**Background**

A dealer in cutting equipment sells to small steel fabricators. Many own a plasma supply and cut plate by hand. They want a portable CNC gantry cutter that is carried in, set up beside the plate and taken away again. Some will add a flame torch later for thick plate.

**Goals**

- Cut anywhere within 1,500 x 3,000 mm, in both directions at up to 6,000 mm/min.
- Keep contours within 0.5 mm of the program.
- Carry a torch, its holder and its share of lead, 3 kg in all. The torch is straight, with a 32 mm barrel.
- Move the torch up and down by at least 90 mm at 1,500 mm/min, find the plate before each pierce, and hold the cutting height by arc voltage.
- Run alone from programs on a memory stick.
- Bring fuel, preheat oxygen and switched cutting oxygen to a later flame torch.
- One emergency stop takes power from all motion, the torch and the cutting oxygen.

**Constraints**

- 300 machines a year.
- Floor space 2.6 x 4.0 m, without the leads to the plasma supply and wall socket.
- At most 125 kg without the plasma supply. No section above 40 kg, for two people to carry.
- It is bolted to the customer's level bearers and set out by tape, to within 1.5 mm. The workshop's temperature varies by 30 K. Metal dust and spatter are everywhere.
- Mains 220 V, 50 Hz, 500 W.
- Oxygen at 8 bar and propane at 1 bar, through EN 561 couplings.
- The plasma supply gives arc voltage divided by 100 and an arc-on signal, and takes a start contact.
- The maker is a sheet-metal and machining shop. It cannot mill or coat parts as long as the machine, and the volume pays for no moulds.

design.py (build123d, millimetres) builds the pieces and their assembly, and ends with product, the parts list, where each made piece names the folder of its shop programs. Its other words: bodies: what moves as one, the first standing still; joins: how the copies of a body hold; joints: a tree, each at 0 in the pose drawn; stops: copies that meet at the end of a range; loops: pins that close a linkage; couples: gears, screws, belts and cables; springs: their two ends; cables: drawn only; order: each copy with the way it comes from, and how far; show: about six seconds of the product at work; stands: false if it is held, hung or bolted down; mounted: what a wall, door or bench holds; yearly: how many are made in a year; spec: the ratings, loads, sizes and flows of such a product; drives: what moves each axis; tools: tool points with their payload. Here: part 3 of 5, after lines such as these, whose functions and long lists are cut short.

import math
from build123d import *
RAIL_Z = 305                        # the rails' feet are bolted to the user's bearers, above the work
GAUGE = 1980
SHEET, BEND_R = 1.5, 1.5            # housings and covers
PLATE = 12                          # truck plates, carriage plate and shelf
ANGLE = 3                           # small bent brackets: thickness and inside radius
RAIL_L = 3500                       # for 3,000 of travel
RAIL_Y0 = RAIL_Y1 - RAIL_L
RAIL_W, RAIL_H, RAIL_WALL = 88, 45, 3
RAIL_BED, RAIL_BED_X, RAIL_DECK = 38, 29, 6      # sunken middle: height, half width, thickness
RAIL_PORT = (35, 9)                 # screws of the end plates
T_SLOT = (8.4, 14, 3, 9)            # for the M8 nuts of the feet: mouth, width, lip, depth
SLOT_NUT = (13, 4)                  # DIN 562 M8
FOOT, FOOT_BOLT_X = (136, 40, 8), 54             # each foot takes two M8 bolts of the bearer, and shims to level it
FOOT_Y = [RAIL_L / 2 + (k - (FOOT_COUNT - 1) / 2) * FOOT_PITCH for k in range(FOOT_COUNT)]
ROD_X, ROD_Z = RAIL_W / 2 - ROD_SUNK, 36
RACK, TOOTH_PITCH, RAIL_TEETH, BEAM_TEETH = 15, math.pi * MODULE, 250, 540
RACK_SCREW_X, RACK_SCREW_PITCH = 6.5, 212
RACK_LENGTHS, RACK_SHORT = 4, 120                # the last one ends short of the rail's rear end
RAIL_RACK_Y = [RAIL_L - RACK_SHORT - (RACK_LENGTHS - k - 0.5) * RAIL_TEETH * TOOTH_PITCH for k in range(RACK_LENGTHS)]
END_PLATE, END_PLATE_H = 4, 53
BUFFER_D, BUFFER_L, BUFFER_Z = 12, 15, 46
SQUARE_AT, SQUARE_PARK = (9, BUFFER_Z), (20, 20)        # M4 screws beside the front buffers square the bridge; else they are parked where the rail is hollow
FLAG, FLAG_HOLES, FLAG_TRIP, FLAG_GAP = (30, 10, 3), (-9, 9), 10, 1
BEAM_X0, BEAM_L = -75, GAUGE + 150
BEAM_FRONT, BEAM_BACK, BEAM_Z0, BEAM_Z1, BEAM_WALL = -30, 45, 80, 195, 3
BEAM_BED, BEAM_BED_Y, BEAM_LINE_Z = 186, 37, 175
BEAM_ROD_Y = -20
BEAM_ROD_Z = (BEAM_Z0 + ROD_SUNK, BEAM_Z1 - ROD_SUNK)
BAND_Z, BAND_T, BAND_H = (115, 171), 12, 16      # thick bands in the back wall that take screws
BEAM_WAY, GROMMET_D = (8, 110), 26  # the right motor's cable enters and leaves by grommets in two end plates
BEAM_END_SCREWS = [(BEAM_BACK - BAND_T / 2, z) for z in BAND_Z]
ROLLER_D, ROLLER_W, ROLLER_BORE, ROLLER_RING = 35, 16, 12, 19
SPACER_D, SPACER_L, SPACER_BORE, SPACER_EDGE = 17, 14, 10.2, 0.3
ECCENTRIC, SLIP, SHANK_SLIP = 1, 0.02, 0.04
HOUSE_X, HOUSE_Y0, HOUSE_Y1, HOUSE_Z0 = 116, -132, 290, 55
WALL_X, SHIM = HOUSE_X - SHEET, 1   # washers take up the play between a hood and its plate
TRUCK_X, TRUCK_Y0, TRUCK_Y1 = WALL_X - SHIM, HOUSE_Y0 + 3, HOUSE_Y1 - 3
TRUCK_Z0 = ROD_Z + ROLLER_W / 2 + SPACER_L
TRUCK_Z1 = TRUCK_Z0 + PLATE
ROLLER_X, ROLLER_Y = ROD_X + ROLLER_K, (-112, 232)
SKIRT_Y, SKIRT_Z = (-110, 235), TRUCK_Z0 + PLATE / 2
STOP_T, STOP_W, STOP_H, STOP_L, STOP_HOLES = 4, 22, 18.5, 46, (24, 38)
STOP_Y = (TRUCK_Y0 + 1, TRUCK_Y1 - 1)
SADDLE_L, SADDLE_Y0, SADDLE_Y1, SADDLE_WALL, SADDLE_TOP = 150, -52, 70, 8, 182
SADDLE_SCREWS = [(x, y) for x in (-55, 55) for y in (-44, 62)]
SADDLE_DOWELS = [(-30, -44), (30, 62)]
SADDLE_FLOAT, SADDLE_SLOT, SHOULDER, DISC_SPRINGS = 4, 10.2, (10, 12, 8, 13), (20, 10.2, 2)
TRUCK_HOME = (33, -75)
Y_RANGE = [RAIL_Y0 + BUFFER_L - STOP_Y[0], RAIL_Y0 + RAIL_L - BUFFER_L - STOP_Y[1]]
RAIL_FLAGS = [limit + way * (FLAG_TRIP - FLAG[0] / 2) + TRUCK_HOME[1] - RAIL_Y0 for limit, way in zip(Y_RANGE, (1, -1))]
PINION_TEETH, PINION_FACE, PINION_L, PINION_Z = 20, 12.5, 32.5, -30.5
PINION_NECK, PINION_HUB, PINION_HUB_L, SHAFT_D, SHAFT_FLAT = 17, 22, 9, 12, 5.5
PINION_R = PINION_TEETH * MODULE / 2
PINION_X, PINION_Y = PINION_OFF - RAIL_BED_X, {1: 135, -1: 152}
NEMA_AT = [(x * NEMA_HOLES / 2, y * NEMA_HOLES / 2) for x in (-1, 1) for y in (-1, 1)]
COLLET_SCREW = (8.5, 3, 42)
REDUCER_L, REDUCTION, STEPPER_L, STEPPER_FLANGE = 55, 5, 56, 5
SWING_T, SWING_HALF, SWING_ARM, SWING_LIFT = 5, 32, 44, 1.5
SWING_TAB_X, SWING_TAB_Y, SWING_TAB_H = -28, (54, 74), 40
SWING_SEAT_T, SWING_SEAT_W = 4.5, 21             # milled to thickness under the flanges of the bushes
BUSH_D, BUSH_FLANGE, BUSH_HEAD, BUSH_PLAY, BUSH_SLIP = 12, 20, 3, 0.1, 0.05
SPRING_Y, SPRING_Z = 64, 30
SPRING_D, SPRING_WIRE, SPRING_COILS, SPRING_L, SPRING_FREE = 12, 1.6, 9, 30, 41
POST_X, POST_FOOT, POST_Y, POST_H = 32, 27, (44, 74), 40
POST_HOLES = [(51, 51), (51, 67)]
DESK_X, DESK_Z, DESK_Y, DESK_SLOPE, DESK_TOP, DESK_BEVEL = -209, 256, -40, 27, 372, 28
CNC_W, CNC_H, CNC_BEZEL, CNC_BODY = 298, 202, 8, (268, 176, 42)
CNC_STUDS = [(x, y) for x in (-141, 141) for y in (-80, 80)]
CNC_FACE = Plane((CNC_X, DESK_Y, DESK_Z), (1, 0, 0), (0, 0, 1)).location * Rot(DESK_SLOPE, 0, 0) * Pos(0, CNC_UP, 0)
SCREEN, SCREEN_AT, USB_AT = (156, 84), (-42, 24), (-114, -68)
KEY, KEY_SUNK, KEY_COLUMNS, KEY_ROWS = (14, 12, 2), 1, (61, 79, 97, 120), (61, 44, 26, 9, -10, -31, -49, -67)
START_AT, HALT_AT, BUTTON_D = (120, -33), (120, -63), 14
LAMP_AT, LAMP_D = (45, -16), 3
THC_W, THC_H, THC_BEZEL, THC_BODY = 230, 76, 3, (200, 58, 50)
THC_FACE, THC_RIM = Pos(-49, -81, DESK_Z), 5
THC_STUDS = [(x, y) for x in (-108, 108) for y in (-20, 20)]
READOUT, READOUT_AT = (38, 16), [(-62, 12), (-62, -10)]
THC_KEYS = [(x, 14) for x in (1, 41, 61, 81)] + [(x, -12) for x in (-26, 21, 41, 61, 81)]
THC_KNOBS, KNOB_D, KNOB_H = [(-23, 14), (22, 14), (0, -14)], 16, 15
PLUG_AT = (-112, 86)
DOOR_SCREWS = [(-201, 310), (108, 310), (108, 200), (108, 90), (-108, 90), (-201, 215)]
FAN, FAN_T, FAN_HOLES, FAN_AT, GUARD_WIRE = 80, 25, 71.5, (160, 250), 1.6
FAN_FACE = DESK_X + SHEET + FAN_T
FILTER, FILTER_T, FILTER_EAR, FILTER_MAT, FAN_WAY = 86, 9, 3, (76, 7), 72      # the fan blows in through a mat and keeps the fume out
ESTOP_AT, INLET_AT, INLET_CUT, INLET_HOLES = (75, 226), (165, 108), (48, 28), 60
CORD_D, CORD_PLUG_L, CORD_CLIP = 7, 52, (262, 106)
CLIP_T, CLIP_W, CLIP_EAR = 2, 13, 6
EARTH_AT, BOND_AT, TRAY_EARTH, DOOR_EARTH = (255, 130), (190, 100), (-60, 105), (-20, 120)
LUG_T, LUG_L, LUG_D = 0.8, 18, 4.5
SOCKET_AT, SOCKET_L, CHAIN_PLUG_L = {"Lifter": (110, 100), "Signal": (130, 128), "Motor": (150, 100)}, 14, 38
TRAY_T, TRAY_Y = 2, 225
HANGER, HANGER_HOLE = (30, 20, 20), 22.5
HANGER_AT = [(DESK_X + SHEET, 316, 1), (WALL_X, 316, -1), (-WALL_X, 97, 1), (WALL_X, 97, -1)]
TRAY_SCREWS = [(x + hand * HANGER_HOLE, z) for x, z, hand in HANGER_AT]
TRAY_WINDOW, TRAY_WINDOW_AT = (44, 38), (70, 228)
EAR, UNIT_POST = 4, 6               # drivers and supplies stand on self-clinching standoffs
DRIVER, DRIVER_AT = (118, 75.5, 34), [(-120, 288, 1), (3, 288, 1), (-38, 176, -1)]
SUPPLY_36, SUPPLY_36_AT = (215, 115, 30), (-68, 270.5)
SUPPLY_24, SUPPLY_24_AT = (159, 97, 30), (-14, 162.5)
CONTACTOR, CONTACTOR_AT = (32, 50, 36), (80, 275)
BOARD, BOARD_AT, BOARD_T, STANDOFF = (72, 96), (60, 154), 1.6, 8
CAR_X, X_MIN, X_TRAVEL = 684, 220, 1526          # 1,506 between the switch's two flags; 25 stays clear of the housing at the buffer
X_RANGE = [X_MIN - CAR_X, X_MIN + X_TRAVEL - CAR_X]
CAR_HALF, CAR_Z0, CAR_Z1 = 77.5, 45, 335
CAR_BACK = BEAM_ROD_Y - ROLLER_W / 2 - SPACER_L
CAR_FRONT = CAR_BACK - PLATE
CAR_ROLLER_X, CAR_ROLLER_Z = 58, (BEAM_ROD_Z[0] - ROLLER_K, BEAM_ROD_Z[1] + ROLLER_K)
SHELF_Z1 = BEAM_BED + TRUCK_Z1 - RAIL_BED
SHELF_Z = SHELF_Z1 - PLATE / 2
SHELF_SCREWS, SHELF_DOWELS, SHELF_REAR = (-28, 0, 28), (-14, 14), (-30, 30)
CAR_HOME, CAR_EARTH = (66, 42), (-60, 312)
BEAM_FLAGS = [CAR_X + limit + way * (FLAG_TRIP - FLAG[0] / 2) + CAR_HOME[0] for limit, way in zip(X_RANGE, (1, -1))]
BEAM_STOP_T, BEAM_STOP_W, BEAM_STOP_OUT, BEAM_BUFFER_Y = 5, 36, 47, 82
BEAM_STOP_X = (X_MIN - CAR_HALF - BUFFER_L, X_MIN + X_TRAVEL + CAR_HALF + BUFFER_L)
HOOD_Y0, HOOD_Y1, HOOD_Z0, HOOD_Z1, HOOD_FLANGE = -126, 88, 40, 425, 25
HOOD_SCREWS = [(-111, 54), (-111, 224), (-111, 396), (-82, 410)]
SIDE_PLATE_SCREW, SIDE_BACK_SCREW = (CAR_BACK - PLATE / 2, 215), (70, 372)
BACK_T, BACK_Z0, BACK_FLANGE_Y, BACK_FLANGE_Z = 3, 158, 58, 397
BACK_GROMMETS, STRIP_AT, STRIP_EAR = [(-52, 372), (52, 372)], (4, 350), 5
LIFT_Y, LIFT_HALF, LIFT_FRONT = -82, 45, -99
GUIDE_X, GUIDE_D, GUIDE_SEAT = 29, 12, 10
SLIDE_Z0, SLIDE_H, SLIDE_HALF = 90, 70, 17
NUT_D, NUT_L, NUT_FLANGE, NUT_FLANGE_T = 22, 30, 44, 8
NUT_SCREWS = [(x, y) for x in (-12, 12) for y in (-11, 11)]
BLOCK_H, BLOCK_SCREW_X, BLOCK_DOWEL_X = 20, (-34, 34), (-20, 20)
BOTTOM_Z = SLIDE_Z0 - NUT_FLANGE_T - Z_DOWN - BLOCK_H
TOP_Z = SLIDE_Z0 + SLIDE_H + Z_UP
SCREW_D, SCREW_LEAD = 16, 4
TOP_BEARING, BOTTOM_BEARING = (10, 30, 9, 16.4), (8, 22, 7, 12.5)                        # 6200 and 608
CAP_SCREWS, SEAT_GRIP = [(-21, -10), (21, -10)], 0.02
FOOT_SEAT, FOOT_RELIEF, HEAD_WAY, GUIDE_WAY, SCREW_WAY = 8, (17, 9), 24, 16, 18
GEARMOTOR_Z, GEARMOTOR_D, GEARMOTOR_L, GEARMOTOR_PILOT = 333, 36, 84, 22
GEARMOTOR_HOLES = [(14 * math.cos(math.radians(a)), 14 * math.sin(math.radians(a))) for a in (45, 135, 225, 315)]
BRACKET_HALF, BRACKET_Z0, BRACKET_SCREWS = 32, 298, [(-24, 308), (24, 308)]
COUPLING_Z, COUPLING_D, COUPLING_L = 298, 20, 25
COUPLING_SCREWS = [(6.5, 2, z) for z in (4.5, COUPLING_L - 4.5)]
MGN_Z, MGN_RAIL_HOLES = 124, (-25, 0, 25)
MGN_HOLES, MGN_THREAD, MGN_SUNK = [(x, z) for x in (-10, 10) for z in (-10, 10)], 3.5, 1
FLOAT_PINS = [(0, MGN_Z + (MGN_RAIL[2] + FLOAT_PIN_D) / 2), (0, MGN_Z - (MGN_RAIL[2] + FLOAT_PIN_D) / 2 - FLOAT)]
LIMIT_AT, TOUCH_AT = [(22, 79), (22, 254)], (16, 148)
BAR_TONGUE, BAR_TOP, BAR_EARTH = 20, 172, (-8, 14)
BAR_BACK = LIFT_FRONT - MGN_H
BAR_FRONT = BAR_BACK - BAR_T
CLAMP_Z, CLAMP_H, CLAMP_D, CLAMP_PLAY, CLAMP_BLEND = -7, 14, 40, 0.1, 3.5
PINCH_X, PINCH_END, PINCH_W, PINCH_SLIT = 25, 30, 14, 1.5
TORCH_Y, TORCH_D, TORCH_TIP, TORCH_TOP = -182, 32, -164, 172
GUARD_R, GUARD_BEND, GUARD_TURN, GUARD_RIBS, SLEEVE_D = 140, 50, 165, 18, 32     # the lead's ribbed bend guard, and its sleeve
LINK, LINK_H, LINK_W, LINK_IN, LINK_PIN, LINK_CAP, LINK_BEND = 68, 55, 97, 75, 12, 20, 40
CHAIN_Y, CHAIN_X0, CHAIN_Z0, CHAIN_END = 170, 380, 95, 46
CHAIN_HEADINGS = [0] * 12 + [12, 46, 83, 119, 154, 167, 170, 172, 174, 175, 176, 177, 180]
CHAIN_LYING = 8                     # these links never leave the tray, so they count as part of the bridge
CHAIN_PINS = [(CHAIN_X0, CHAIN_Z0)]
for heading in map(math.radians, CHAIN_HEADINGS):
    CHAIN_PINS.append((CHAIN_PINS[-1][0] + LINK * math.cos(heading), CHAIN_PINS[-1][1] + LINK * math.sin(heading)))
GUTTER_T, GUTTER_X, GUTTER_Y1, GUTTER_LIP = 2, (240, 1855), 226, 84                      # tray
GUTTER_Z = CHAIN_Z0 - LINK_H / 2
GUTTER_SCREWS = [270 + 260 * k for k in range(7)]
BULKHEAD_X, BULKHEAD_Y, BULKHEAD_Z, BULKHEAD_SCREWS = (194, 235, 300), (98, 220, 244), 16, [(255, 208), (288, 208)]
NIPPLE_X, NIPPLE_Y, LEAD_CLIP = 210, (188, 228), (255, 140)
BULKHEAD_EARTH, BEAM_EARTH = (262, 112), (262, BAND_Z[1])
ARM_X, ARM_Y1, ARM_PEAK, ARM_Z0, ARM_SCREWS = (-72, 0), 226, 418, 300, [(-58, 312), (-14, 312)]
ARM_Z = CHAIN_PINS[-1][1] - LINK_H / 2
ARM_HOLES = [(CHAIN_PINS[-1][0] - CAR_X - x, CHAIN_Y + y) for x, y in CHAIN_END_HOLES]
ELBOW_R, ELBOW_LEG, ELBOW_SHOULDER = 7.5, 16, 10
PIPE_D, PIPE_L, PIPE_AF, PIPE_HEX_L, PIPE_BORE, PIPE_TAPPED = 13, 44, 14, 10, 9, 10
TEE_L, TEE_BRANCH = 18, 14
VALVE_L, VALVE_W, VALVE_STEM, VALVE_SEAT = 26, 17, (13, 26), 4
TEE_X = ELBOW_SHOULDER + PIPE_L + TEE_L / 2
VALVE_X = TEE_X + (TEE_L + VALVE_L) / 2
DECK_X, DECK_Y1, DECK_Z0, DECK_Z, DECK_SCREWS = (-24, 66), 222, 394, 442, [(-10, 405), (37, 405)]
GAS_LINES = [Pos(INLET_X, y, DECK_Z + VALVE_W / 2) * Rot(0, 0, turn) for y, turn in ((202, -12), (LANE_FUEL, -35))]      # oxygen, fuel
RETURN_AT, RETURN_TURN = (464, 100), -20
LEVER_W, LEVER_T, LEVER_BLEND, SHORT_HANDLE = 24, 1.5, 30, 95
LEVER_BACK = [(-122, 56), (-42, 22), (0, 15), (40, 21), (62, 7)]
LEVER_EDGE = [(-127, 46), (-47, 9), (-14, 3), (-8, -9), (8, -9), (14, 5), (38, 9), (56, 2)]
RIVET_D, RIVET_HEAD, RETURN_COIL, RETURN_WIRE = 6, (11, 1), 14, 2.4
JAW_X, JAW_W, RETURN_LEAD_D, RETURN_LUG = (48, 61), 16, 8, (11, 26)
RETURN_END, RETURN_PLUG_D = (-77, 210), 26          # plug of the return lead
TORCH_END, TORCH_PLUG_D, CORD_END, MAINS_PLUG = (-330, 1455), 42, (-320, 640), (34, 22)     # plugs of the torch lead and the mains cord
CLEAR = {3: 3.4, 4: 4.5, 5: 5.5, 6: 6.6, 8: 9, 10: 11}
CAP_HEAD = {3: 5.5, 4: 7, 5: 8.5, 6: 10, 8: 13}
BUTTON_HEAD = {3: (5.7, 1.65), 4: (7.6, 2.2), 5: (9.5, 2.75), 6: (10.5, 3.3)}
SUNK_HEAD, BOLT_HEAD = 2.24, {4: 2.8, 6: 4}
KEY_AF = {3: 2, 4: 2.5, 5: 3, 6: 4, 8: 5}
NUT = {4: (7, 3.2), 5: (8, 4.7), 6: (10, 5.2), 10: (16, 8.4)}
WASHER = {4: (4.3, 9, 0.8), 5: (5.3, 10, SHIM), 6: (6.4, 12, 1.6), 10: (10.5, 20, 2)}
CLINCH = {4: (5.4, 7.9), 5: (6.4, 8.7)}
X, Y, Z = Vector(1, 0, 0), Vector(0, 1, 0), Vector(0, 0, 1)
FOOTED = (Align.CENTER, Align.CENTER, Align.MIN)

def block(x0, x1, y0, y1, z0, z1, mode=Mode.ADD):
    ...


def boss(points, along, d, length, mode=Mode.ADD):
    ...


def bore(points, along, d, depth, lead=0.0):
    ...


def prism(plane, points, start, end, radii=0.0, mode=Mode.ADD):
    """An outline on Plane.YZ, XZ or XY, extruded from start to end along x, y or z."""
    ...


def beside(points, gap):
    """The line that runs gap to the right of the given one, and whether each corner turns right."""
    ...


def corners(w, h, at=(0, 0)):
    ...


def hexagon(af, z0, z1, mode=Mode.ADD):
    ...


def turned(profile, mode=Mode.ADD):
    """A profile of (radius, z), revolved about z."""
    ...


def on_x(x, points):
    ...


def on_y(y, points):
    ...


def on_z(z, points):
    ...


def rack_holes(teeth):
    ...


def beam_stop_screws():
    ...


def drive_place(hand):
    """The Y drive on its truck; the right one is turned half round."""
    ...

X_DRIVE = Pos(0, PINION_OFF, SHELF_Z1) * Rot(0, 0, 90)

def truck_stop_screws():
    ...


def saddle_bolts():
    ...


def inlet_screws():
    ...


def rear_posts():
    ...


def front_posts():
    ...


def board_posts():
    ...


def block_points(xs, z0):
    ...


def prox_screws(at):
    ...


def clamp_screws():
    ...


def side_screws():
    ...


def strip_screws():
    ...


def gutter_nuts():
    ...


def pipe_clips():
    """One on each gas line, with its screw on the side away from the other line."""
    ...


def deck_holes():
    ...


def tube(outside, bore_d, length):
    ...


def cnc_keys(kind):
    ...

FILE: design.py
def make_edge_guard():
    wide, high = TRAY_WINDOW
    with BuildPart() as part:
        prism(Plane.XY, corners(wide, high), 0, TRAY_T, 8)
        for z in (-1, TRAY_T):
            prism(Plane.XY, corners(wide + 3, high + 3), z, z + 1, 9.5)
        prism(Plane.XY, corners(wide - 2, high - 2), -1, TRAY_T + 1, 7, Mode.SUBTRACT)
    return part.part


def make_terminal_strip():
    with BuildPart() as part:
        prism(Plane.XY, corners(68, 18), 0, STRIP_EAR, 1)
        block(-26, 26, -9, 9, STRIP_EAR, 17)
        bore([(x - STRIP_AT[0], 0, 0) for x, _ in strip_screws()], Z, CLEAR[3], STRIP_EAR)
    return part.part


# ---------------------------------------------------------------- bought: return lead

def lever_room(hand=1):
    """What lies inside the back of a lever, as an outline: its points and radii."""
    wall, right = beside(LEVER_BACK, LEVER_T)
    (x0, y0), (x1, y1) = wall[0], wall[-1]
    points = [(x0 - 10, y0), *wall, (x1 + 5, y1), (x1 + 5, -LEVER_W), (x0 - 10, -LEVER_W)]
    return [(x, hand * y) for x, y in points], [0, 0, *(LEVER_BLEND - LEVER_T * (1 if turn else -1) for turn in right), 0, 0, 0, 0]


def return_lever(wide):
    """A channel that opens toward the other lever; the rivet's axis is z."""
    room, radii = lever_room()
    with BuildPart() as part:
        prism(Plane.XY, LEVER_BACK + LEVER_EDGE[::-1], -wide / 2, wide / 2, [0, *[LEVER_BLEND] * 3, 0, 1, 15, 6, 6, 6, 6, LEVER_BLEND, 4])
        prism(Plane.XY, room, LEVER_T - wide / 2, wide / 2 - LEVER_T, radii, Mode.SUBTRACT)
        bore([(0, 0, -wide / 2)], Z, RIVET_D, wide)
    return part.part


def make_return_clamp():
    return return_lever(LEVER_W)


def make_return_lever():
    """Lies between the cheeks of the other lever, and carries the lead."""
    with BuildPart() as part:
        add(return_lever(LEVER_W - 2 * LEVER_T))
        Cylinder(SHORT_HANDLE, LEVER_W, mode=Mode.INTERSECT)
    return part.part


def make_return_jaws():
    """Two copper jaws, shut tooth on tooth."""
    room, radii = lever_room()
    with BuildPart() as part:
        block(*JAW_X, 0, LEVER_W, -JAW_W / 2, JAW_W / 2)
        prism(Plane.XY, room, -JAW_W / 2, JAW_W / 2, radii, Mode.INTERSECT)
        bore([(JAW_X[0] + x, 0, -JAW_W / 2) for x in (2.5, 6.5, 10.5)], Z, 2.5, JAW_W)
        mirror(about=Plane.XZ)
    return part.part

def make_return_rivet():
    head, high = RIVET_HEAD
    with BuildPart() as part:
        Cylinder(RIVET_D / 2, LEVER_W)
        for k in (-1, 1):
            boss([(0, 0, k * LEVER_W / 2)], Z * k, head, high)
    return part.part


def make_return_spring():
    half = LEVER_W / 2 - 2 * LEVER_T
    with BuildPart() as part:
        Cylinder(RETURN_COIL / 2, 2 * half)
        for k in (-1, 1):
            start = Vector(0, k * (RETURN_COIL / 2 - RETURN_WIRE), k * (half - RETURN_WIRE))
            boss([start], Vector(-1, k * 0.45), RETURN_WIRE, 60)
        for k in (-1, 1):
            room, radii = lever_room(k)
            prism(Plane.XY, [*room[:-2], *((x, -k * 3 * LEVER_W) for x, _ in room[-2:])], -half, half, radii, Mode.INTERSECT)
        bore([(0, 0, -half)], Z, RIVET_D, 2 * half)
    return part.part


def lug_place():
    """Where the lead enters its lug, in the channel of a handle; z points along the lead."""
    (tip, knee), _ = beside(LEVER_BACK[:2], LEVER_T + RETURN_LUG[0] / 2)
    way = (Vector(*tip) - Vector(*knee)).normalized()
    return Plane(Vector(*knee) + way * (RETURN_LUG[1] + 10), x_dir=Z, z_dir=way).location


def make_return_lug():
    with BuildPart() as part:
        with Locations(lug_place()):
            Cylinder(RETURN_LUG[0] / 2, RETURN_LUG[1], align=(Align.CENTER, Align.CENTER, Align.MAX))
    return part.part


def make_return_plug():
    """Bayonet plug 35-50 for the plasma supply."""
    with BuildPart() as part:
        turned([(0, 0), (6, 0), (9, 22), (RETURN_PLUG_D / 2, 28), (RETURN_PLUG_D / 2, 62), (6.5, 62), (6.5, 80), (0, 80)])
    return part.part


# ---------------------------------------------------------------- standard parts

def shank(d, top, length):
    turned([(0, top), (d / 2, top), (d / 2, 0.1 * d - length), (0.4 * d, -length), (0, -length)])


def cap_screw(d, length):
    with BuildPart() as part:
        shank(d, 0, length)
        turned([(0, 0), (CAP_HEAD[d] / 2, 0), (CAP_HEAD[d] / 2, 0.9 * d), (0.45 * CAP_HEAD[d], d), (0, d)])
        hexagon(KEY_AF[d] + min(0.2 * d, 1), 0.45 * d, d, Mode.SUBTRACT)
    return part.part


def make_shoulder_screw():
    """ISO 7379; the head bears at z = 0."""
    d, long, m, thread_l = SHOULDER
    with BuildPart() as part:
        shank(m, 0, long + thread_l)
        turned([(0, -long), (d / 2 - 0.02, -long), (d / 2 - 0.02, 0), (8, 0), (8, 6.3), (7.3, 7), (0, 7)])
        hexagon(5, 3, 7, Mode.SUBTRACT)
    return part.part


def hex_bolt(d, length):
    with BuildPart() as part:
        hexagon(NUT[d][0], 0, BOLT_HEAD[d])
        shank(d, 0, length)
    return part.part


def button_screw(d, length):
    head, high = BUTTON_HEAD[d]
    with BuildPart() as part:
        shank(d, 0, length)
        turned([(0, 0), (head / 2, 0), (head / 2, 0.15 * high), (0.42 * head, 0.55 * high), (0.24 * head, high), (0, high)])
        hexagon(KEY_AF[d], 0.3 * high, high, Mode.SUBTRACT)
    return part.part


def sunk_screw(d, length):
    with BuildPart() as part:
        shank(d, 0, length)
        turned([(0, 0), (SUNK_HEAD * d / 2, 0), (0, -SUNK_HEAD * d / 2)])
        hexagon(KEY_AF[d], -0.44 * d, 0, Mode.SUBTRACT)
    return part.part


def set_screw(d, length):
    with BuildPart() as part:
        shank(d, 0, length)
        hexagon(d / 2, -d / 2, 0, Mode.SUBTRACT)
    return part.part


def nut(d, af, high, collar=0.0):
    with BuildPart() as part:
        hexagon(af, 0, high)
        edge = min(0.06 * af, high / 4)
        turned([(0, 0), (af / 2, 0), (0.58 * af, edge), (0.58 * af, high - edge), (af / 2, high), (0, high)], Mode.INTERSECT)
        if collar:
            turned([(0, high), (0.47 * af, high), (0.4 * af, high + collar), (0, high + collar)])
        bore([(0, 0, 0)], Z, d, high + collar)
    return part.part


def make_slot_nut():
    side, high = SLOT_NUT
    with BuildPart() as part:
        Box(side, side, high, align=FOOTED)
        bore([(0, 0, 0)], Z, 8, high)
    return part.part


def washer(d):
    return tube(WASHER[d][1], WASHER[d][0], WASHER[d][2])


def clinch_nut(d):
    with BuildPart() as part:
        turned([(d / 2, -0.9), (CLINCH[d][0] / 2, -0.9), (CLINCH[d][0] / 2, 0), (CLINCH[d][1] / 2, 0), (CLINCH[d][1] / 2, 2), (d / 2, 2)])
    return part.part


def dowel(d, length):
    with BuildPart() as part:
        Cylinder(d / 2, length, align=FOOTED)
        chamfer(part.edges().filter_by(GeomType.CIRCLE), 0.1 * d)
    return part.part


# ---------------------------------------------------------------- where each copy goes, and in what order

DATUM = Pos(0, 0, RAIL_Z)
CAR, RIGHT = Pos(CAR_X, 0, 0), Pos(GAUGE, 0, 0)
HERE = Location()
PLACES, BODIES = {}, {"rails": []}
JOINS, JOINTS, COUPLES, STOPS, SPRINGS, LUGS = [], [], [], [], [], {}


def spot(frame, *point):
    return list((DATUM * frame * Pos(*point)).position)


def pointing(frame, way):
    return Plane(frame).from_local_coords(way) - frame.position


def standing(points, way, frame=HERE):
    """Places whose z points along way."""
    return [frame * Plane(Vector(*p), z_dir=way).location for p in points]


def fit(piece, body, *places):
    """Enters copies of a piece on a body, and gives their names."""
    names = []
    for place in places:
        PLACES.setdefault(piece, []).append(DATUM * place)
        names.append(f"{piece}-{len(PLACES[piece])}")
    BODIES.setdefault(body, []).extend(names)
    return names


def put(names, way=None, travel=40):
    return {"put": names, "from": list(way), "travel": travel} if way else {"put": names}


def fix(piece, body, points, way, frame=HERE, travel=40):
    """The step that fits screws, nuts or pins at these points, coming from way."""
    return put(fit(piece, body, *standing(points, way, frame)), pointing(frame, way), travel)


def join(step, other, how):
    JOINS.extend([name, other, how] for name in step["put"])
    return step


def group(name, steps, way, travel):
    return [{"group": name, "steps": steps}, put(["@" + name], way, travel)]


def hinge(name, on, frame, **more):
    JOINTS.append({"name": name, "type": "hinge", "on": on, "moves": name, "at": spot(frame, 0, 0, 0), "axis": list(pointing(frame, Z)), **more})


def roller_steps(name, body, joint, frame, eccentric, rod):
    """frame: the axle's hole on the roller side of its plate, z into the plate, y along the travel."""
    up = pointing(frame, Z)
    seat = frame * Pos(0, -ECCENTRIC * eccentric, -SPACER_L - ROLLER_W)
    hub, ring = fit("Roller hub", body, seat), fit("Roller", name, seat)
    hinge(name, body, seat)
    COUPLES.append({"follows": name, "drive": joint, "between": [ring[0], rod], "friction": True})
    stack = [put(fit("Eccentric axle" if eccentric else "Plain axle", body, seat)), put(hub + ring, up, 70),
             put(fit("Roller spacer", body, frame * Pos(0, 0, -SPACER_L)), up, 60)]
    return [*group(name, stack, -up, 40), fix("Washer M10", body, [(0, 0, PLATE)], Z, frame),
            fix("Lock nut M10", body, [(0, 0, PLATE + WASHER[10][2])], Z, frame)]


def drive_steps(name, body, joint, frame, rack, rack_frame):
    """Stepper, reducer and pinion on a swinging plate; a spring, set by a lock nut, presses the pinion home with 180 N.
    That holds it up to the rated thrust; in a stall the end of the plate's slot keeps it in mesh."""
    swing, shaft, rotor = f"{name} motor plate", f"{name} pinion", f"{name} rotor"
    face, top = frame * Pos(0, 0, SWING_T), frame * Pos(0, 0, SWING_T + REDUCER_L)
    along = (rack_frame.inverse() * frame).position.Y % TOOTH_PITCH
    meshed = Rot(0, 0, math.degrees(along / PINION_R))
    pinion_place = frame * Pos(0, 0, PINION_Z) * meshed
    reducer = fit("Reducer", swing, face) + fit("Reducer sun", rotor, face) + fit("Reducer carrier", shaft, face * meshed)
    stepper = fit("Stepper", swing, top) + fit("Stepper rotor", rotor, top)
    plate, pinion = fit("Motor plate", swing, frame), fit("Pinion", shaft, pinion_place)
    grub_z = PINION_L - PINION_HUB_L / 2
    unit = [put(reducer), put(stepper, Z), fix("Screw M5x12", swing, on_z(STEPPER_FLANGE, NEMA_AT), Z, top, 70),
            fix("Screw M4x10", rotor, [COLLET_SCREW], Y, face),
            put(plate, -Z, 80), fix("Countersunk screw M5x12", swing, on_z(0, NEMA_AT), -Z, frame), put(pinion, -Z),
            fix("Set screw M4x5", shaft, [(SHAFT_FLAT + 5, 0, grub_z)], X, pinion_place, 12),
            fix("Set screw M4x5", shaft, [(0, SHAFT_D / 2 + 5, grub_z)], Y, pinion_place, 12)]
    JOINS.append([reducer[1], stepper[1], "clamp"])
    pivots = [(0, -SWING_ARM), (0, SWING_ARM)]
    on_rod = lambda piece, x: fit(piece, body, frame * Plane((x, SPRING_Y, SPRING_Z), x_dir=Y, z_dir=X).location)
    seat = SWING_TAB_X + SWING_T
    bushes, spring = fix("Pivot bush", body, on_z(0, pivots), Z, frame, 130), on_rod("Mesh spring", seat)
    hinge(swing, body, frame * Pos(*pivots[0]) * Rot(180, 0, 0), range=[0, SWING_LIFT])
    hinge(shaft, swing, frame)
    hinge(rotor, swing, frame)
    SPRINGS.append({"copy": spring[0], "from": [swing, spot(frame, seat, SPRING_Y, SPRING_Z)], "to": [body, spot(frame, seat + SPRING_L, SPRING_Y, SPRING_Z)]})
    way = pointing(frame, Y).dot(X + Y)
    COUPLES.append({"follows": shaft, "drive": joint, "ratio": way * math.degrees(1 / PINION_R), "between": [pinion[0], rack]})
    COUPLES.append({"follows": rotor, "drive": shaft, "ratio": REDUCTION, "between": reducer[1:], "unit": True})
    # The tensioner is threaded up on its bolt and goes in with the lock nut run back and the spring free; the nut is run up last.
    inward = pointing(frame, -X)
    tensioner = [put(fit("Spring post", body, frame)), put(on_rod("Bolt M6x65", POST_X + ANGLE), -inward, 70),
                 *(put(on_rod(piece, x), inward, 70) for piece, x in (("Nut M6", POST_X - NUT[6][1]), ("Lock nut M6", seat + SPRING_L + WASHER[6][2]),
                                                                      ("Washer M6", seat + SPRING_L))), put(spring, inward, 70)]
    return [*group(f"{name} drive", unit, Z, 160), bushes, fix("Screw M6x20", body, on_z(SWING_SEAT_T + BUSH_PLAY + BUSH_HEAD, pivots), Z, frame),
            {"group": f"{name} tensioner", "steps": tensioner}, {"put": [f"@{name} tensioner"], "path": [list(pointing(frame, X) * 9), list(Z * 60)]},
            fix("Screw M5x12", body, on_z(ANGLE, POST_HOLES), Z, frame)]


def rack_steps(piece, teeth, body, place):
    return [put(fit(piece, body, place), Z), fix("Countersunk screw M4x25", body, [(RACK_SCREW_X, y, RACK) for y in rack_holes(teeth)], Z, place)]


def home_steps(body, frame, at, flag_z, plate_z):
    return [fix("Home switch", body, [(*at, flag_z + FLAG[2] + FLAG_GAP)], Z, frame), fix("Thin nut M8x1", body, [(*at, plate_z)], Z, frame)]


def flag_steps(body, places):
    screws = [(place * Pos(x, 0, FLAG[2])).position for place in places for x in FLAG_HOLES]
    return [put(fit("End flag", body, *places), Z), fix("Countersunk screw M3x8", body, screws, Z)]


def rod_steps(piece, body, profile, places, ways):
    """Each rod is laid into its open groove from the side, and the lips are rolled down on it."""
    return [join(put(fit(piece, body, place), way, 20), profile[0], "crimp") for place, way in zip(places, ways)]


def foot_steps(frame):
    """The nuts slide into the rail's T-slot from its front end, and each foot is screwed up against the rail."""
    at = lambda z: [frame * Pos(0, y, z) for y in FOOT_Y]
    return [put(fit("Slot nut", "rails", *at(T_SLOT[2])), -Y, RAIL_L), put(fit("Rail foot", "rails", *at(-FOOT[2])), -Z),
            fix("Countersunk screw M8x16", "rails", [(0, y, -FOOT[2]) for y in FOOT_Y], -Z, frame)]


def rail_and_truck(side, hand):
    """One rail with its truck on it; gives those steps, and the steps of the drive, which comes later."""
    frame = Pos(GAUGE * (hand < 0), 0, 0)
    start = frame * Pos(0, RAIL_Y0, 0)
    rail = fit(f"{side} rail", "rails", start)
    rods = rod_steps("Rail rod", "rails", rail, standing([(k * ROD_X, 0, ROD_Z) for k in (-1, 1)], Y, start), (-X, X))
    rack_places = [start * Pos(-hand * RAIL_BED_X, y, RAIL_BED) * Rot(0, 0, 90 - 90 * hand) for y in RAIL_RACK_Y]
    racks = [rack_steps("Rail rack", RAIL_TEETH, "rails", place) for place in rack_places]
    steps = [put(rail, Z if hand < 0 else None), *rods, *(step for rack in racks for step in rack), *foot_steps(start)]
    plate = fit(f"{side} truck plate", "bridge", frame)
    truck = [put(plate)]
    for k, rod in zip((-1, 1), rods):
        for end, y in zip(("front", "rear"), ROLLER_Y):
            name = f"{side.lower()} {end} {'outer' if k == -hand else 'inner'} roller"
            truck += roller_steps(name, "bridge", "Y", frame * Pos(k * ROLLER_X, y, TRUCK_Z0), k == hand, rod["put"][0])
    stops = fit("Truck stop", "bridge", *(frame * Pos(0, y, TRUCK_Z0) * Rot(0, 0, turn) for y, turn in zip(STOP_Y, (0, 180))))
    truck += [put(stops, -Z), fix("Button screw M5x12", "bridge", on_z(TRUCK_Z0 - STOP_T, truck_stop_screws()), -Z, frame),
              join(fix("Dowel 5x20", "bridge", on_z(BEAM_Z0 - 20.5, SADDLE_DOWELS), Z, frame), plate[0], "press"),
              put(fit("Saddle" if hand > 0 else "Floating saddle", "bridge", frame), Z), fix("Screw M6x20", "bridge", on_z(BEAM_Z0, SADDLE_SCREWS), Z, frame)]
    if hand > 0:
        truck += home_steps("bridge", frame, TRUCK_HOME, RAIL_H, TRUCK_Z1)
        steps += flag_steps("rails", [start * Pos(TRUCK_HOME[0], y, RAIL_H) * Rot(0, 0, 90) for y in RAIL_FLAGS])
    steps += group(f"{side.lower()} truck", truck, -Y, HOUSE_Y1 - RAIL_Y0 + 20)
    for y, turn, stop, limit in zip((0, RAIL_L), (0, 180), stops, Y_RANGE):
        end = start * Pos(0, y, 0) * Rot(0, 0, turn) * Plane.XZ.location
        buffer = fix("Buffer", "rails", [(0, BUFFER_Z, 0)], -Z, end)
        steps += group(f"{side.lower()} rail end {turn}", [put(fit("Rail end plate", "rails", end)), buffer], pointing(end, Z), 40)
        steps.append(fix("Screw M5x16", "rails", [(k * RAIL_PORT[0], RAIL_PORT[1], END_PLATE) for k in (-1, 1)], Z, end))
        if not turn:        # the squaring screw, parked on its washer
            for piece, z in (("Washer M4", END_PLATE), ("Screw M4x25", END_PLATE + WASHER[4][2])):
                steps.append(fix(piece, "rails", [(*SQUARE_PARK, z)], Z, end))
        STOPS.append({"joint": "Y", "at": limit, "between": [stop, buffer["put"][0]]})
    near = min(range(RACK_LENGTHS), key=lambda k: abs(RAIL_Y0 + RAIL_RACK_Y[k] - PINION_Y[hand]))
    return steps, drive_steps(side.lower(), "bridge", "Y", frame * drive_place(hand), racks[near][0]["put"][0], rack_places[near])


def lifter_steps():
    axis = CAR * Pos(0, LIFT_Y, 0)
    at = lambda z: axis * Pos(0, 0, z)
    slide_front = CAR * Pos(0, LIFT_FRONT, 0)
    slide = fit("Slide", "slide", at(SLIDE_Z0))
    screw = fit("Lead screw", "lead screw", axis)
    rail, guide = fit("Float rail", "slide", slide_front * Pos(0, 0, MGN_Z)), fit("Float block", "torch", slide_front * Pos(0, 0, MGN_Z))
    foot, seat = BOTTOM_Z + BLOCK_H - FOOT_SEAT, TOP_Z + BLOCK_H - TOP_BEARING[2]
    low = fit("Foot bearing inner ring", "lead screw", at(foot)) + fit("Foot bearing outer ring", "carriage", at(foot))
    high = fit("Head bearing inner ring", "lead screw", at(seat)) + fit("Head bearing outer ring", "carriage", at(seat))
    bottom, top = fit("Bottom block", "carriage", at(BOTTOM_Z)), fit("Top block", "carriage", at(TOP_Z))
    bushings = fit("Ball bushing", "slide", *(at(SLIDE_Z0) * Pos(k * GUIDE_X, 0, 0) for k in (-1, 1)))
    # Two jammed nuts and the cap locate the head bearing; the journal floats in the foot bearing; the nut's flange keeps the bushings in.
    JOINS.append([low[1], bottom[0], "press"])
    frame = [put(slide), put(bushings, -Z, 70), put(screw + fit("Lead nut", "slide", at(SLIDE_Z0)), -Z, 240),
             fix("Countersunk screw M4x16", "slide", on_z(SLIDE_Z0 - NUT_FLANGE_T, NUT_SCREWS), -Z, axis),
             put(rail, -Y), fix("Screw M3x8", "slide", [(0, -3.5, MGN_Z + z) for z in MGN_RAIL_HOLES], -Y, slide_front), put(guide, Z, 70),
             put(fit("Proximity switch", "slide", slide_front * Plane.XZ.location * Pos(*TOUCH_AT)), -Y),
             fix("Screw M3x12", "slide", on_y(-6, prox_screws(TOUCH_AT)), -Y, slide_front),
             *group("foot block", [put(bottom), put(low, Z)], -Z, 40),
             fix("Lifter rod", "carriage", [(k * GUIDE_X, 0, BOTTOM_Z + BLOCK_H - GUIDE_SEAT) for k in (-1, 1)], Z, axis, 260),
             put(top, Z, 60), put(high, Z), put(fit("Bearing cap", "carriage", at(TOP_Z + BLOCK_H)), Z),
             fix("Button screw M4x10", "carriage", on_z(TOP_Z + BLOCK_H + ANGLE, CAP_SCREWS), Z, axis),
             *(put(fit("Thin nut M10x1", "lead screw", at(TOP_Z + BLOCK_H + z)), Z) for z in (0, 5))]
    motor = fit("Gearmotor", "carriage", at(GEARMOTOR_Z)) + fit("Gearmotor shaft", "lead screw", at(GEARMOTOR_Z))
    head = [put(fit("Motor bracket", "carriage", at(GEARMOTOR_Z))), put(motor, Z),
            fix("Screw M3x8", "carriage", on_z(GEARMOTOR_Z - ANGLE, GEARMOTOR_HOLES), -Z, axis)]
    collar = at(COUPLING_Z) * Rot(0, 0, 180)
    coupling = fit("Coupling", "lead screw", collar)
    JOINS.extend([coupling[0], shaft, "clamp"] for shaft in (screw[0], motor[1]))
    bar = fit("Torch bar", "torch", CAR)
    holder = [put(bar), join(fix("Dowel 8x18", "torch", on_y(BAR_FRONT + 18.5, FLOAT_PINS), -Y, CAR), bar[0], "press"),
              put(fit("Torch clamp", "torch", CLAMP), -Y), fix("Button screw M5x20", "torch", on_y(BAR_BACK, clamp_screws()), Y, CAR),
              fix("Button screw M4x16", "torch", on_y(BAR_FRONT, [BAR_EARTH]), -Y, CAR),
              *lug_steps("bar", "torch", CAR, *on_y(BAR_BACK, [BAR_EARTH]), Y, ["Serrated lock washer", Z, "Nut M4"])]
    in_blocks = lambda xs: [p for z0 in (BOTTOM_Z, TOP_Z) for p in block_points(xs, z0)]
    hinge("lead screw", "carriage", at(TOP_Z))
    COUPLES.append({"follows": "lead screw", "drive": "Z", "ratio": -360 / SCREW_LEAD, "between": [screw[0], "Lead nut-1"], "unit": True})
    return [join(fix("Dowel 5x20", "carriage", on_y(CAR_BACK - 1.5, in_blocks(BLOCK_DOWEL_X)), -Y, CAR), "Carriage plate-1", "press"),
            put(fit("Proximity switch", "carriage", *(CAR * Pos(0, CAR_FRONT, 0) * Plane.XZ.location * Pos(*p) for p in LIMIT_AT)), -Y),
            fix("Screw M3x12", "carriage", on_y(CAR_FRONT - 6, [p for where in LIMIT_AT for p in prox_screws(where)]), -Y, CAR),
            *group("lifter", frame, -Y, 60), fix("Screw M5x25", "carriage", on_y(CAR_BACK, in_blocks(BLOCK_SCREW_X)), Y, CAR),
            put(coupling, Z), *group("lifter motor", head, Z, 60), fix("Button screw M6x12", "carriage", on_y(CAR_FRONT - ANGLE, BRACKET_SCREWS), -Y, CAR),
            fix("Screw M3x8", "lead screw", COUPLING_SCREWS, Y, collar),
            *group("torch holder", holder, -Y, 40),
            fix("Countersunk screw M3x10", "torch", [(x, BAR_FRONT + MGN_SUNK, MGN_Z + z) for x, z in MGN_HOLES], -Y, CAR)]


def beam_steps():
    """The beam with the carriage on it, and the steps of the X drive."""
    beam = fit("Beam", "bridge", HERE)
    rods = rod_steps("Beam rod", "bridge", beam, standing([(BEAM_X0, BEAM_ROD_Y, z) for z in BEAM_ROD_Z], X), (-Z, Z))
    rack_place = Pos(GAUGE / 2, 0, BEAM_BED) * Rot(0, 0, 90)
    racks = rack_steps("Beam rack", BEAM_TEETH, "bridge", rack_place)
    plate = fit("Carriage plate", "carriage", CAR)
    carriage = [put(plate)]
    for level, z, rod in zip(("lower", "upper"), CAR_ROLLER_Z, rods):
        for side, k in (("left", -1), ("right", 1)):
            hole = CAR * Plane((k * CAR_ROLLER_X, CAR_BACK, z), x_dir=Z, z_dir=-Y).location
            carriage += roller_steps(f"carriage {level} {side} roller", "carriage", "X", hole, level == "lower", rod["put"][0])
    carriage += [join(fix("Dowel 5x20", "carriage", [(x, CAR_FRONT + 1.5, SHELF_Z) for x in SHELF_DOWELS], Y, CAR), plate[0], "press"),
                 put(fit("Shelf", "carriage", CAR), Y), fix("Button screw M6x25", "carriage", [(x, CAR_FRONT, SHELF_Z) for x in SHELF_SCREWS], -Y, CAR),
                 *home_steps("carriage", CAR, CAR_HOME, BEAM_Z1, SHELF_Z1), *lifter_steps(),
                 *earth_screw_steps("carriage", "carriage", CAR, *on_y(CAR_FRONT, [CAR_EARTH]), -Y, [Z, -Z])]
    steps = [put(beam), *rods, *racks, *flag_steps("bridge", [Pos(x, CAR_HOME[1], BEAM_Z1) for x in BEAM_FLAGS]),
             *earth_screw_steps("beam", "bridge", HERE, *on_y(BEAM_BACK, [BEAM_EARTH]), Y, [-Z]), *group("carriage", carriage, X, BEAM_L - CAR_X + 20)]
    for x, way in ((BEAM_X0, -X), (BEAM_X0 + BEAM_L, X)):
        outside = x + way.X * ANGLE
        end = fit("Beam end plate", "bridge", Pos(min(x, outside), 0, 0))
        steps += [put(end, way), fix("Button screw M4x10", "bridge", on_x(outside, BEAM_END_SCREWS), way),
                  join(fix("Grommet", "bridge", on_x(x, [BEAM_WAY]), way, travel=10), end[0], "snap")]
    return steps, drive_steps("cross", "carriage", "X", CAR * X_DRIVE, racks[0]["put"][0], rack_place)


def saddle_steps():
    """The beam is screwed fast to the left saddle; on the right one the screws seat on their shoulders."""
    wall = BEAM_BACK + SADDLE_WALL
    layers = (("Washer M10", wall), ("Disc springs", wall + WASHER[10][2]), ("Shoulder screw", BEAM_BACK + SHOULDER[1]))
    return [fix("Screw M8x20", "bridge", on_y(wall, saddle_bolts()), Y), *(fix(piece, "bridge", on_y(y, saddle_bolts()), Y, RIGHT) for piece, y in layers)]


def clinch(size, body, sheet, points, way, frame=HERE):
    return join(fix(f"Clinch nut M{size}", body, points, way, frame, 10), sheet[0], "press")


def carriage_back_steps():
    back = fit("Lifter back", "carriage", CAR)
    inner = HOOD_Y1 - BACK_T
    panel = [put(back), clinch(5, "carriage", back, on_y(inner, ARM_SCREWS + DECK_SCREWS), -Y, CAR),
             *(clinch(4, "carriage", back, on_x(k * (CAR_HALF - BACK_T), [SIDE_BACK_SCREW]), X * -k, CAR) for k in (-1, 1)),
             join(fix("Grommet", "carriage", on_y(inner, BACK_GROMMETS), Y, CAR, 10), back[0], "snap"),
             put(fit("Terminal strip", "carriage", CAR * Pos(STRIP_AT[0], inner, STRIP_AT[1]) * Plane.XZ.location), -Y),
             fix("Button screw M3x8", "carriage", on_y(inner - STRIP_EAR, strip_screws()), -Y, CAR)]
    deck, arm = fit("Valve bracket", "carriage", CAR), fit("Chain bracket", "carriage", CAR)
    deck = [put(deck), clinch(4, "carriage", deck, on_z(DECK_Z - ANGLE, deck_holes()), -Z, CAR)]
    arm = [put(arm), clinch(5, "carriage", arm, on_z(ARM_Z - ANGLE, ARM_HOLES), -Z, CAR)]
    return [*group("lifter back", panel, Y, 60), fix("Button screw M5x12", "carriage", [(x, HOOD_Y1, SHELF_Z) for x in SHELF_REAR], Y, CAR),
            *group("valve bracket", deck, Y, 40), fix("Button screw M5x10", "carriage", on_y(HOOD_Y1 + ANGLE, DECK_SCREWS), Y, CAR),
            *group("chain bracket", arm, Y, 40), fix("Button screw M5x10", "carriage", on_y(HOOD_Y1 + ANGLE, ARM_SCREWS), Y, CAR)]


def gas_steps():
    """Each line is screwed together on the bench, and clipped to the deck. Fuel passes straight through;
    oxygen passes the tee to the preheat hose, and the valve to the cutting hose."""
    barb = lambda place: put(fit("Hose barb", "carriage", place), pointing(place, Z))
    pipe = lambda line, x: put(fit("Gas pipe", "carriage", line * Plane.YZ.offset(x).location), pointing(line, X))
    steps = []
    for gas, line, clip in zip(INLETS, (OXYGEN_LINE, FUEL_LINE), pipe_clips()):
        onward, first = pointing(line, X), pipe(line, ELBOW_SHOULDER)
        parts = [put(fit("Gas elbow", "carriage", line)), barb(INLETS[gas]), first,
                 join(put(fit("Pipe clip", "carriage", CAR * clip), onward), first["put"][0], "clamp")]
        if gas == "oxygen":
            valve = line * Pos(VALVE_X, 0, 0)
            parts += [put(fit("Gas tee", "carriage", line * Pos(TEE_X, 0, 0)), onward),
                      put(fit("Gas valve", "carriage", valve) + fit("Valve coil", "carriage", valve), onward),
                      put(fit("Gas elbow", "carriage", PREHEAT_ELBOW), pointing(line, -Y)), barb(OUTLETS["preheat"]),
                      pipe(line, VALVE_X + VALVE_L / 2), barb(OUTLETS["cutting"])]
        else:
            parts.append(barb(OUTLETS["fuel"]))
        steps += group(f"{gas} line", parts, Z, 70)
    return [*steps, fix("Button screw M4x8", "carriage", on_z(DECK_Z + CLIP_T, deck_holes()), Z, CAR)]


def chain_body(k):
    return "bridge" if k < CHAIN_LYING else f"link {k + 1}"


def link_place(k):
    x, z = CHAIN_PINS[k]
    return Pos(x, CHAIN_Y, z) * Rot(0, -CHAIN_HEADINGS[min(k, len(CHAIN_HEADINGS) - 1)], 0)


def beam_stop_steps():
    steps = []
    for x, turn, way, limit in zip(BEAM_STOP_X, (0, 180), (X, -X), X_RANGE):
        place = Pos(x, BEAM_BACK, BAND_Z[1]) * Rot(0, turn, 0)
        buffer = fix("Buffer", "bridge", [(0, BEAM_BUFFER_Y - BEAM_BACK, 0)], X, place)
        steps += group(f"beam stop {turn}", [put(fit("Beam stop", "bridge", place)), buffer], Y, 40)
        STOPS.append({"joint": "X", "at": limit, "between": ["Lifter back-1", buffer["put"][0]]})
    return [*steps, fix("Button screw M5x16", "bridge", [(x, BEAM_BACK + BEAM_STOP_T, BAND_Z[1]) for x in beam_stop_screws()], Y)]


def chain_steps():
    count = len(CHAIN_HEADINGS)
    tray = fit("Chain tray", "bridge", HERE)
    inlets = [put(fit("Bulkhead", "bridge", HERE)),
              *(fix(piece, "bridge", [(NIPPLE_X, y, BULKHEAD_Z + ANGLE)], Z) for piece, y in zip(("Fuel inlet", "Oxygen inlet"), NIPPLE_Y)),
              fix("Thin nut M10x1", "bridge", [(NIPPLE_X, y, BULKHEAD_Z) for y in NIPPLE_Y], -Z)]
    steps = [*group("chain tray", [put(tray), clinch(5, "bridge", tray, on_z(GUTTER_Z - GUTTER_T, gutter_nuts()), -Z)], Y, 60),
             fix("Button screw M5x12", "bridge", [(x, BEAM_BACK + GUTTER_T, BAND_Z[0]) for x in GUTTER_SCREWS], Y),
             *group("bulkhead", inlets, Z, 60), fix("Button screw M5x10", "bridge", on_z(GUTTER_Z + ANGLE, BULKHEAD_SCREWS), Z),
             *earth_steps("bulkhead", on_z(GUTTER_Z - GUTTER_T, [BULKHEAD_EARTH]), Z, GUTTER_T + ANGLE, [-X, -Y, X]),
             put(fit("Lead clip", "bridge", Pos(*LEAD_CLIP, GUTTER_Z + ANGLE) * Rot(0, 0, -90)), Z),
             fix("Button screw M5x12", "bridge", on_z(GUTTER_Z + ANGLE + CLIP_T, [LEAD_CLIP]), Z)]
    chain = [put(fit("Chain fixed end", "bridge", link_place(0) * Pos(-LINK, 0, 0)))]
    for k in range(count + 1):
        link = fit("Chain link", chain_body(k), link_place(k)) if k < count else fit("Chain moving end", "carriage", link_place(k))
        chain.append(put(link, pointing(link_place(k), X), 60))
        chain += [fix("Chain pin", chain_body(k - 1), [(0, side * LINK_W / 2, 0)], Y * side, link_place(k), 15) for side in (-1, 1)]
        if CHAIN_LYING <= k < count:
            hinge(chain_body(k), chain_body(k - 1), link_place(k) * Rot(90, 0, 0), limp=True,
                  range=[bend - CHAIN_HEADINGS[k] + CHAIN_HEADINGS[k - 1] for bend in (-LINK_BEND * (k > CHAIN_LYING), LINK_BEND)])
    # The chain is clipped together, laid in its tray and bent over to the bracket
    return [*steps, {"group": "chain", "steps": chain}, {"put": ["@chain"], "in_place": "threaded"},
            fix("Screw M5x10", "bridge", on_z(GUTTER_Z + 4, gutter_nuts()[:2]), Z, travel=12),
            fix("Screw M5x10", "carriage", on_z(ARM_Z + 4, ARM_HOLES), Z, CAR, 12)]


def skirt_steps(frame):
    """The screws go in loosely first; the hood's slots drop over them."""
    return [fix(piece, "bridge", [(k * x, y, SKIRT_Z) for y in SKIRT_Y], X * k, frame)
            for k in (-1, 1) for piece, x in (("Washer M5", TRUCK_X), ("Button screw M5x10", HOUSE_X))]


def shell_steps(name, frame):
    """A hood with both sides stitch-welded in and dressed."""
    hood = fit(f"{name} hood", "bridge", frame)
    inward = X if name == "Housing" else -X
    sides = [put(fit(f"{name} inner side", "bridge", frame), inward), put(fit(f"{name} outer side", "bridge", frame), -inward, 120)]
    return hood, [put(hood), *(join(side, hood[0], "weld") for side in sides)]

def lug_steps(name, body, frame, at, way, stack):
    """Washers, nuts and lugs, one on the other; a lug is given by the way it points."""
    steps, at = [], Vector(*at)
    first = next(item for item in stack if isinstance(item, Vector))
    for item in stack:
        piece, toward = ("Earth lug", item) if isinstance(item, Vector) else (item, first)
        steps.append(put(fit(piece, body, frame * Plane(at, toward, way).location), way, 20))
        if piece == "Earth lug":
            LUGS.setdefault(name, []).append((at + way * LUG_D / 2, toward))
        at = at + way * (NUT[4][1] if piece == "Nut M4" else LUG_T)
    return steps


def earth_steps(name, outside, way, wall, *layers):
    """A stud through a wall, locked by its first nut. Each layer of lugs has a nut of its own."""
    stack = ["Serrated lock washer", "Nut M4", *(item for layer in layers for item in (*layer, "Nut M4"))]
    return [fix("Earth stud", "bridge", outside, -way), *lug_steps(name, "bridge", HERE, Vector(*outside[0]) + way * wall, way, stack)]


def earth_screw_steps(name, body, frame, at, way, lugs):
    """Lugs screwed down on a spot that is kept free of anodising."""
    return [*lug_steps(name, body, frame, at, way, ["Serrated lock washer", *lugs]),
            fix("Button screw M4x12", body, [Vector(*at) + way * LUG_T * (1 + len(lugs))], way, frame)]


def electronics_steps():
    """The tray is fitted out on the bench, where the two supplies get their leads to the door's side."""
    tray = fit("Electronics tray", "bridge", HERE)
    back = TRAY_Y + TRAY_T
    supply_y, driver_y, board_y = back - UNIT_POST, TRAY_Y + UNIT_POST, TRAY_Y + STANDOFF
    front = lambda at, y=supply_y: Plane((at[0], y, at[1]), x_dir=X, z_dir=-Y).location
    rear = lambda x, z, hand=1, y=driver_y: Plane((x, y, z), x_dir=X * -hand, z_dir=Y).location
    posts = lambda piece, y, points, way: join(put(fit(piece, "bridge", *standing(on_y(y, points), way)), -way), tray[0], "press")
    return [put(tray), posts("Standoff M3x8", TRAY_Y, board_posts(), Y), posts("Standoff M4x6", TRAY_Y, rear_posts(), Y),
            posts("Standoff M4x6", back, front_posts(), -Y), *earth_steps("tray", on_y(TRAY_Y, [TRAY_EARTH]), Y, TRAY_T, [-X, X]),
            join(put(fit("Edge guard", "bridge", front(TRAY_WINDOW_AT, back)), Y), tray[0], "snap"),
            put(fit("Stepper driver", "bridge", *(rear(*at) for at in DRIVER_AT)) + fit("Contactor", "bridge", rear(*CONTACTOR_AT)), Y),
            fix("Button screw M4x8", "bridge", on_y(driver_y + EAR, rear_posts()), Y),
            put(fit("Motor supply", "bridge", front(SUPPLY_36_AT)) + fit("Logic supply", "bridge", front(SUPPLY_24_AT)), -Y),
            fix("Button screw M4x8", "bridge", on_y(supply_y - EAR, front_posts()), -Y),
            put(fit("Relay board", "bridge", rear(*BOARD_AT, y=board_y)), Y), fix("Button screw M3x6", "bridge", on_y(board_y + BOARD_T, board_posts()), Y)]


def housing_steps():
    """The housing is built and wired on the bench. It lifts off its four screws whole, once its plugs and its earth lead are off."""
    hood, shell = shell_steps("Housing", HERE)
    outer = ["Housing outer side-1"]
    key_z, pad_z = CNC_BEZEL - KEY_SUNK, THC_BEZEL - KEY_SUNK
    on_panel = lambda piece, face, z, points: fit(piece, "bridge", *(face * Pos(x, y, z) for x, y in points))
    controller = fit("Controller", "bridge", CNC_FACE) + on_panel("Screen", CNC_FACE, key_z, [SCREEN_AT])
    for piece, kind in (("Number key", "w"), ("Mode key", "y"), ("Jog key", "b"), ("Edit key", "g"), ("Function key", "k"), ("Machine key", "t"), ("Close key", "r")):
        controller += on_panel(piece, CNC_FACE, key_z, cnc_keys(kind))
    controller += on_panel("Start button", CNC_FACE, key_z, [START_AT]) + on_panel("Halt button", CNC_FACE, key_z, [HALT_AT])
    controller += on_panel("Power lamp", CNC_FACE, key_z, [LAMP_AT])
    height = (fit("Height controller", "bridge", THC_FACE) + on_panel("Height keypad", THC_FACE, THC_BEZEL - 1.5, [(0, 0)])
              + on_panel("Readout", THC_FACE, pad_z, READOUT_AT) + on_panel("Height key", THC_FACE, pad_z, THC_KEYS) + on_panel("Knob", THC_FACE, THC_BEZEL, THC_KNOBS))
    outward = lambda x, at: Plane((x, *at), x_dir=Y, z_dir=-X).location
    by_door = lambda face, studs, drop: {"put": fit("Nut M4", "bridge", *standing(on_z(-SHEET, studs), -Z, face)),
                                         "path": [list(pointing(face, -Z) * drop), list(Y * (HOUSE_Y1 - HOUSE_Y0))]}
    shell.insert(1, clinch(4, "bridge", hood, on_y(HOUSE_Y1 - SHEET, DOOR_SCREWS), -Y))
    for k, (x, z, hand) in enumerate(HANGER_AT):
        place = Pos(x, TRAY_Y, z) * Rot(0, 90 - 90 * hand, 0)
        hanger = fit("Tray hanger", "bridge", place)
        shell += group(f"tray hanger {k + 1}", [put(hanger), clinch(4, "bridge", hanger, [(HANGER_HOLE, -TRAY_T, 0)], -Y, place)], X * hand, 40)
        JOINS.append([hanger[0], f"Housing {'outer' if hand > 0 else 'inner'} side-1", "weld"])
    fan_screws, inlet = corners(FAN_HOLES, FAN_HOLES, FAN_AT), outward(-HOUSE_X, INLET_AT) * Rot(0, 0, 180)
    shell += [clinch(4, "bridge", outer, on_x(-WALL_X, [*inlet_screws(), CORD_CLIP]), X),
              put(controller, pointing(CNC_FACE, Z), 70), by_door(CNC_FACE, CNC_STUDS, 60), put(height, Z, 70), by_door(THC_FACE, THC_STUDS, 55),
              put(fit("Fan", "bridge", outward(DESK_X + SHEET, FAN_AT) * Rot(180, 0, 0)), X),
              put([name for piece in ("Filter frame", "Filter mat") for name in fit(piece, "bridge", outward(DESK_X, FAN_AT))], -X),
              fix("Button screw M4x12", "bridge", on_x(DESK_X - FILTER_EAR, fan_screws), -X),
              fix("Fan guard", "bridge", on_x(FAN_FACE, [FAN_AT]), X), fix("Button screw M4x10", "bridge", on_x(FAN_FACE + GUARD_WIRE, fan_screws), X),
              fix("Stop button", "bridge", on_x(DESK_X, [ESTOP_AT]), -X), fix("Thin nut M22x1", "bridge", on_x(DESK_X + SHEET, [ESTOP_AT]), X),
              *earth_steps("housing", on_x(-HOUSE_X, [EARTH_AT]), X, SHEET, [-Y], [-Z]), *earth_steps("bond", on_x(WALL_X, [BOND_AT]), X, SHEET, [Z]),
              fix("Plasma socket", "bridge", on_x(-HOUSE_X, [PLUG_AT]), -X), fix("Thin nut M16x1", "bridge", on_x(-WALL_X, [PLUG_AT]), X),
              *(fix(f"{name} socket", "bridge", on_x(HOUSE_X, [at]), X) for name, at in SOCKET_AT.items()),
              fix("Thin nut M16x1", "bridge", on_x(WALL_X, SOCKET_AT.values()), -X),
              put(fit("Mains inlet", "bridge", inlet), -X, 50), fix("Button screw M4x8", "bridge", on_x(-HOUSE_X - 3, inlet_screws()), -X),
              *group("electronics", electronics_steps(), Y, 110), fix("Button screw M4x8", "bridge", on_y(TRAY_Y + TRAY_T, TRAY_SCREWS), Y)]
    door = [put(fit("Housing door", "bridge", HERE)), *earth_steps("door", on_y(HOUSE_Y1 + SHEET, [DOOR_EARTH]), -Y, SHEET, [-X])]
    return [*group("housing", shell, Z, 260),
            *group("door", door, Y, 40), fix("Button screw M4x8", "bridge", on_y(HOUSE_Y1 + SHEET, DOOR_SCREWS), Y),
            fix("Plasma plug", "bridge", on_x(-HOUSE_X, [PLUG_AT]), -X),
            *(fix(f"{name} plug", "bridge", on_x(HOUSE_X, [at]), X, travel=12) for name, at in SOCKET_AT.items()),
            put(fit("Cord connector", "bridge", inlet), -X),
            put(fit("Cord clip", "bridge", Plane((-HOUSE_X, *CORD_CLIP), x_dir=Z, z_dir=-X).location), -X),
            fix("Button screw M4x8", "bridge", on_x(-HOUSE_X - CLIP_T, [CORD_CLIP]), -X),
            # the stick is gripped by its socket's springs
            join(put(fit("USB stick", "bridge", CNC_FACE * Pos(*USB_AT, CNC_BEZEL)), pointing(CNC_FACE, Z)), controller[0], "rests")]


def lifter_cover_steps():
    hood = fit("Lifter hood", "carriage", CAR)
    nuts = [clinch(4, "carriage", hood, on_x(k * (CAR_HALF - SHEET), HOOD_SCREWS), X * -k, CAR) for k in (-1, 1)]
    steps = group("lifter hood", [put(hood), *nuts], -Y, 230)
    for k in (-1, 1):
        steps += [put(fit("Lifter side", "carriage", CAR * Pos(k * CAR_HALF - SHEET * (k < 0), 0, 0)), X * k),
                  fix("Button screw M4x8", "carriage", on_x(k * (CAR_HALF + SHEET), side_screws()), X * k, CAR)]
    tip = CAR * Pos(0, TORCH_Y, TORCH_TIP)
    torch = [name for piece in ("Torch", "Torch collar", "Torch cup", "Torch nozzle", "Torch electrode") for name in fit(piece, "torch", tip)]
    torch += fit("Bend guard", "torch", GUARD)
    JOINS.append(["Torch clamp-1", torch[0], "clamp"])
    return [*steps, put(torch, Z, CLAMP_Z + CLAMP_H - TORCH_TIP), fix("Screw M4x16", "torch", [(PINCH_X, -PINCH_W / 2, 0)], -Y, CLAMP)]


def lead_steps():
    """The work, the plasma supply and the wall socket are the user's: the clamp and the plugs for them lie on the floor"""
    under = RETURN_CLAMP * Rot(180, 0, 0)
    clamp = [*(name for piece in ("Return clamp", "Return jaws", "Return rivet", "Return spring") for name in fit(piece, "rails", RETURN_CLAMP)),
             *(name for piece in ("Return lever", "Return lug") for name in fit(piece, "rails", under))]
    return [put(clamp, Z), fix("Return plug", "rails", [(*RETURN_END, RETURN_PLUG_D / 2 - RAIL_Z)], -X),
            fix("Torch plug", "bridge", [(*TORCH_END, TORCH_PLUG_D / 2 - RAIL_Z)], Y),
            put(fit("Mains plug", "bridge", Plane((*CORD_END, MAINS_PLUG[1] / 2 - RAIL_Z), x_dir=X, z_dir=Y).location), Y)]


GUARD = CAR * Pos(0, TORCH_Y, TORCH_TOP) * Rot(0, 0, GUARD_TURN)
CLAMP = CAR * Pos(0, TORCH_Y, CLAMP_Z)
RETURN_CLAMP = Pos(*RETURN_AT, LEVER_W / 2 + RIVET_HEAD[1] - RAIL_Z) * Rot(0, 0, RETURN_TURN)
OXYGEN_LINE, FUEL_LINE = (CAR * line for line in GAS_LINES)
PREHEAT_ELBOW = OXYGEN_LINE * Plane((TEE_X, -TEE_BRANCH - ELBOW_SHOULDER, 0), x_dir=Y, z_dir=-X).location
OUTLETS = {"fuel": FUEL_LINE * Plane.YZ.offset(ELBOW_SHOULDER + PIPE_L).location, "preheat": PREHEAT_ELBOW * Pos(0, 0, -ELBOW_LEG) * Rot(180, 0, 0),
           "cutting": OXYGEN_LINE * Plane.YZ.offset(VALVE_X + VALVE_L / 2 + PIPE_L).location}
INLETS = {gas: line * Pos(0, 0, -ELBOW_LEG) * Rot(180, 0, 0) for gas, line in (("oxygen", OXYGEN_LINE), ("fuel", FUEL_LINE))}
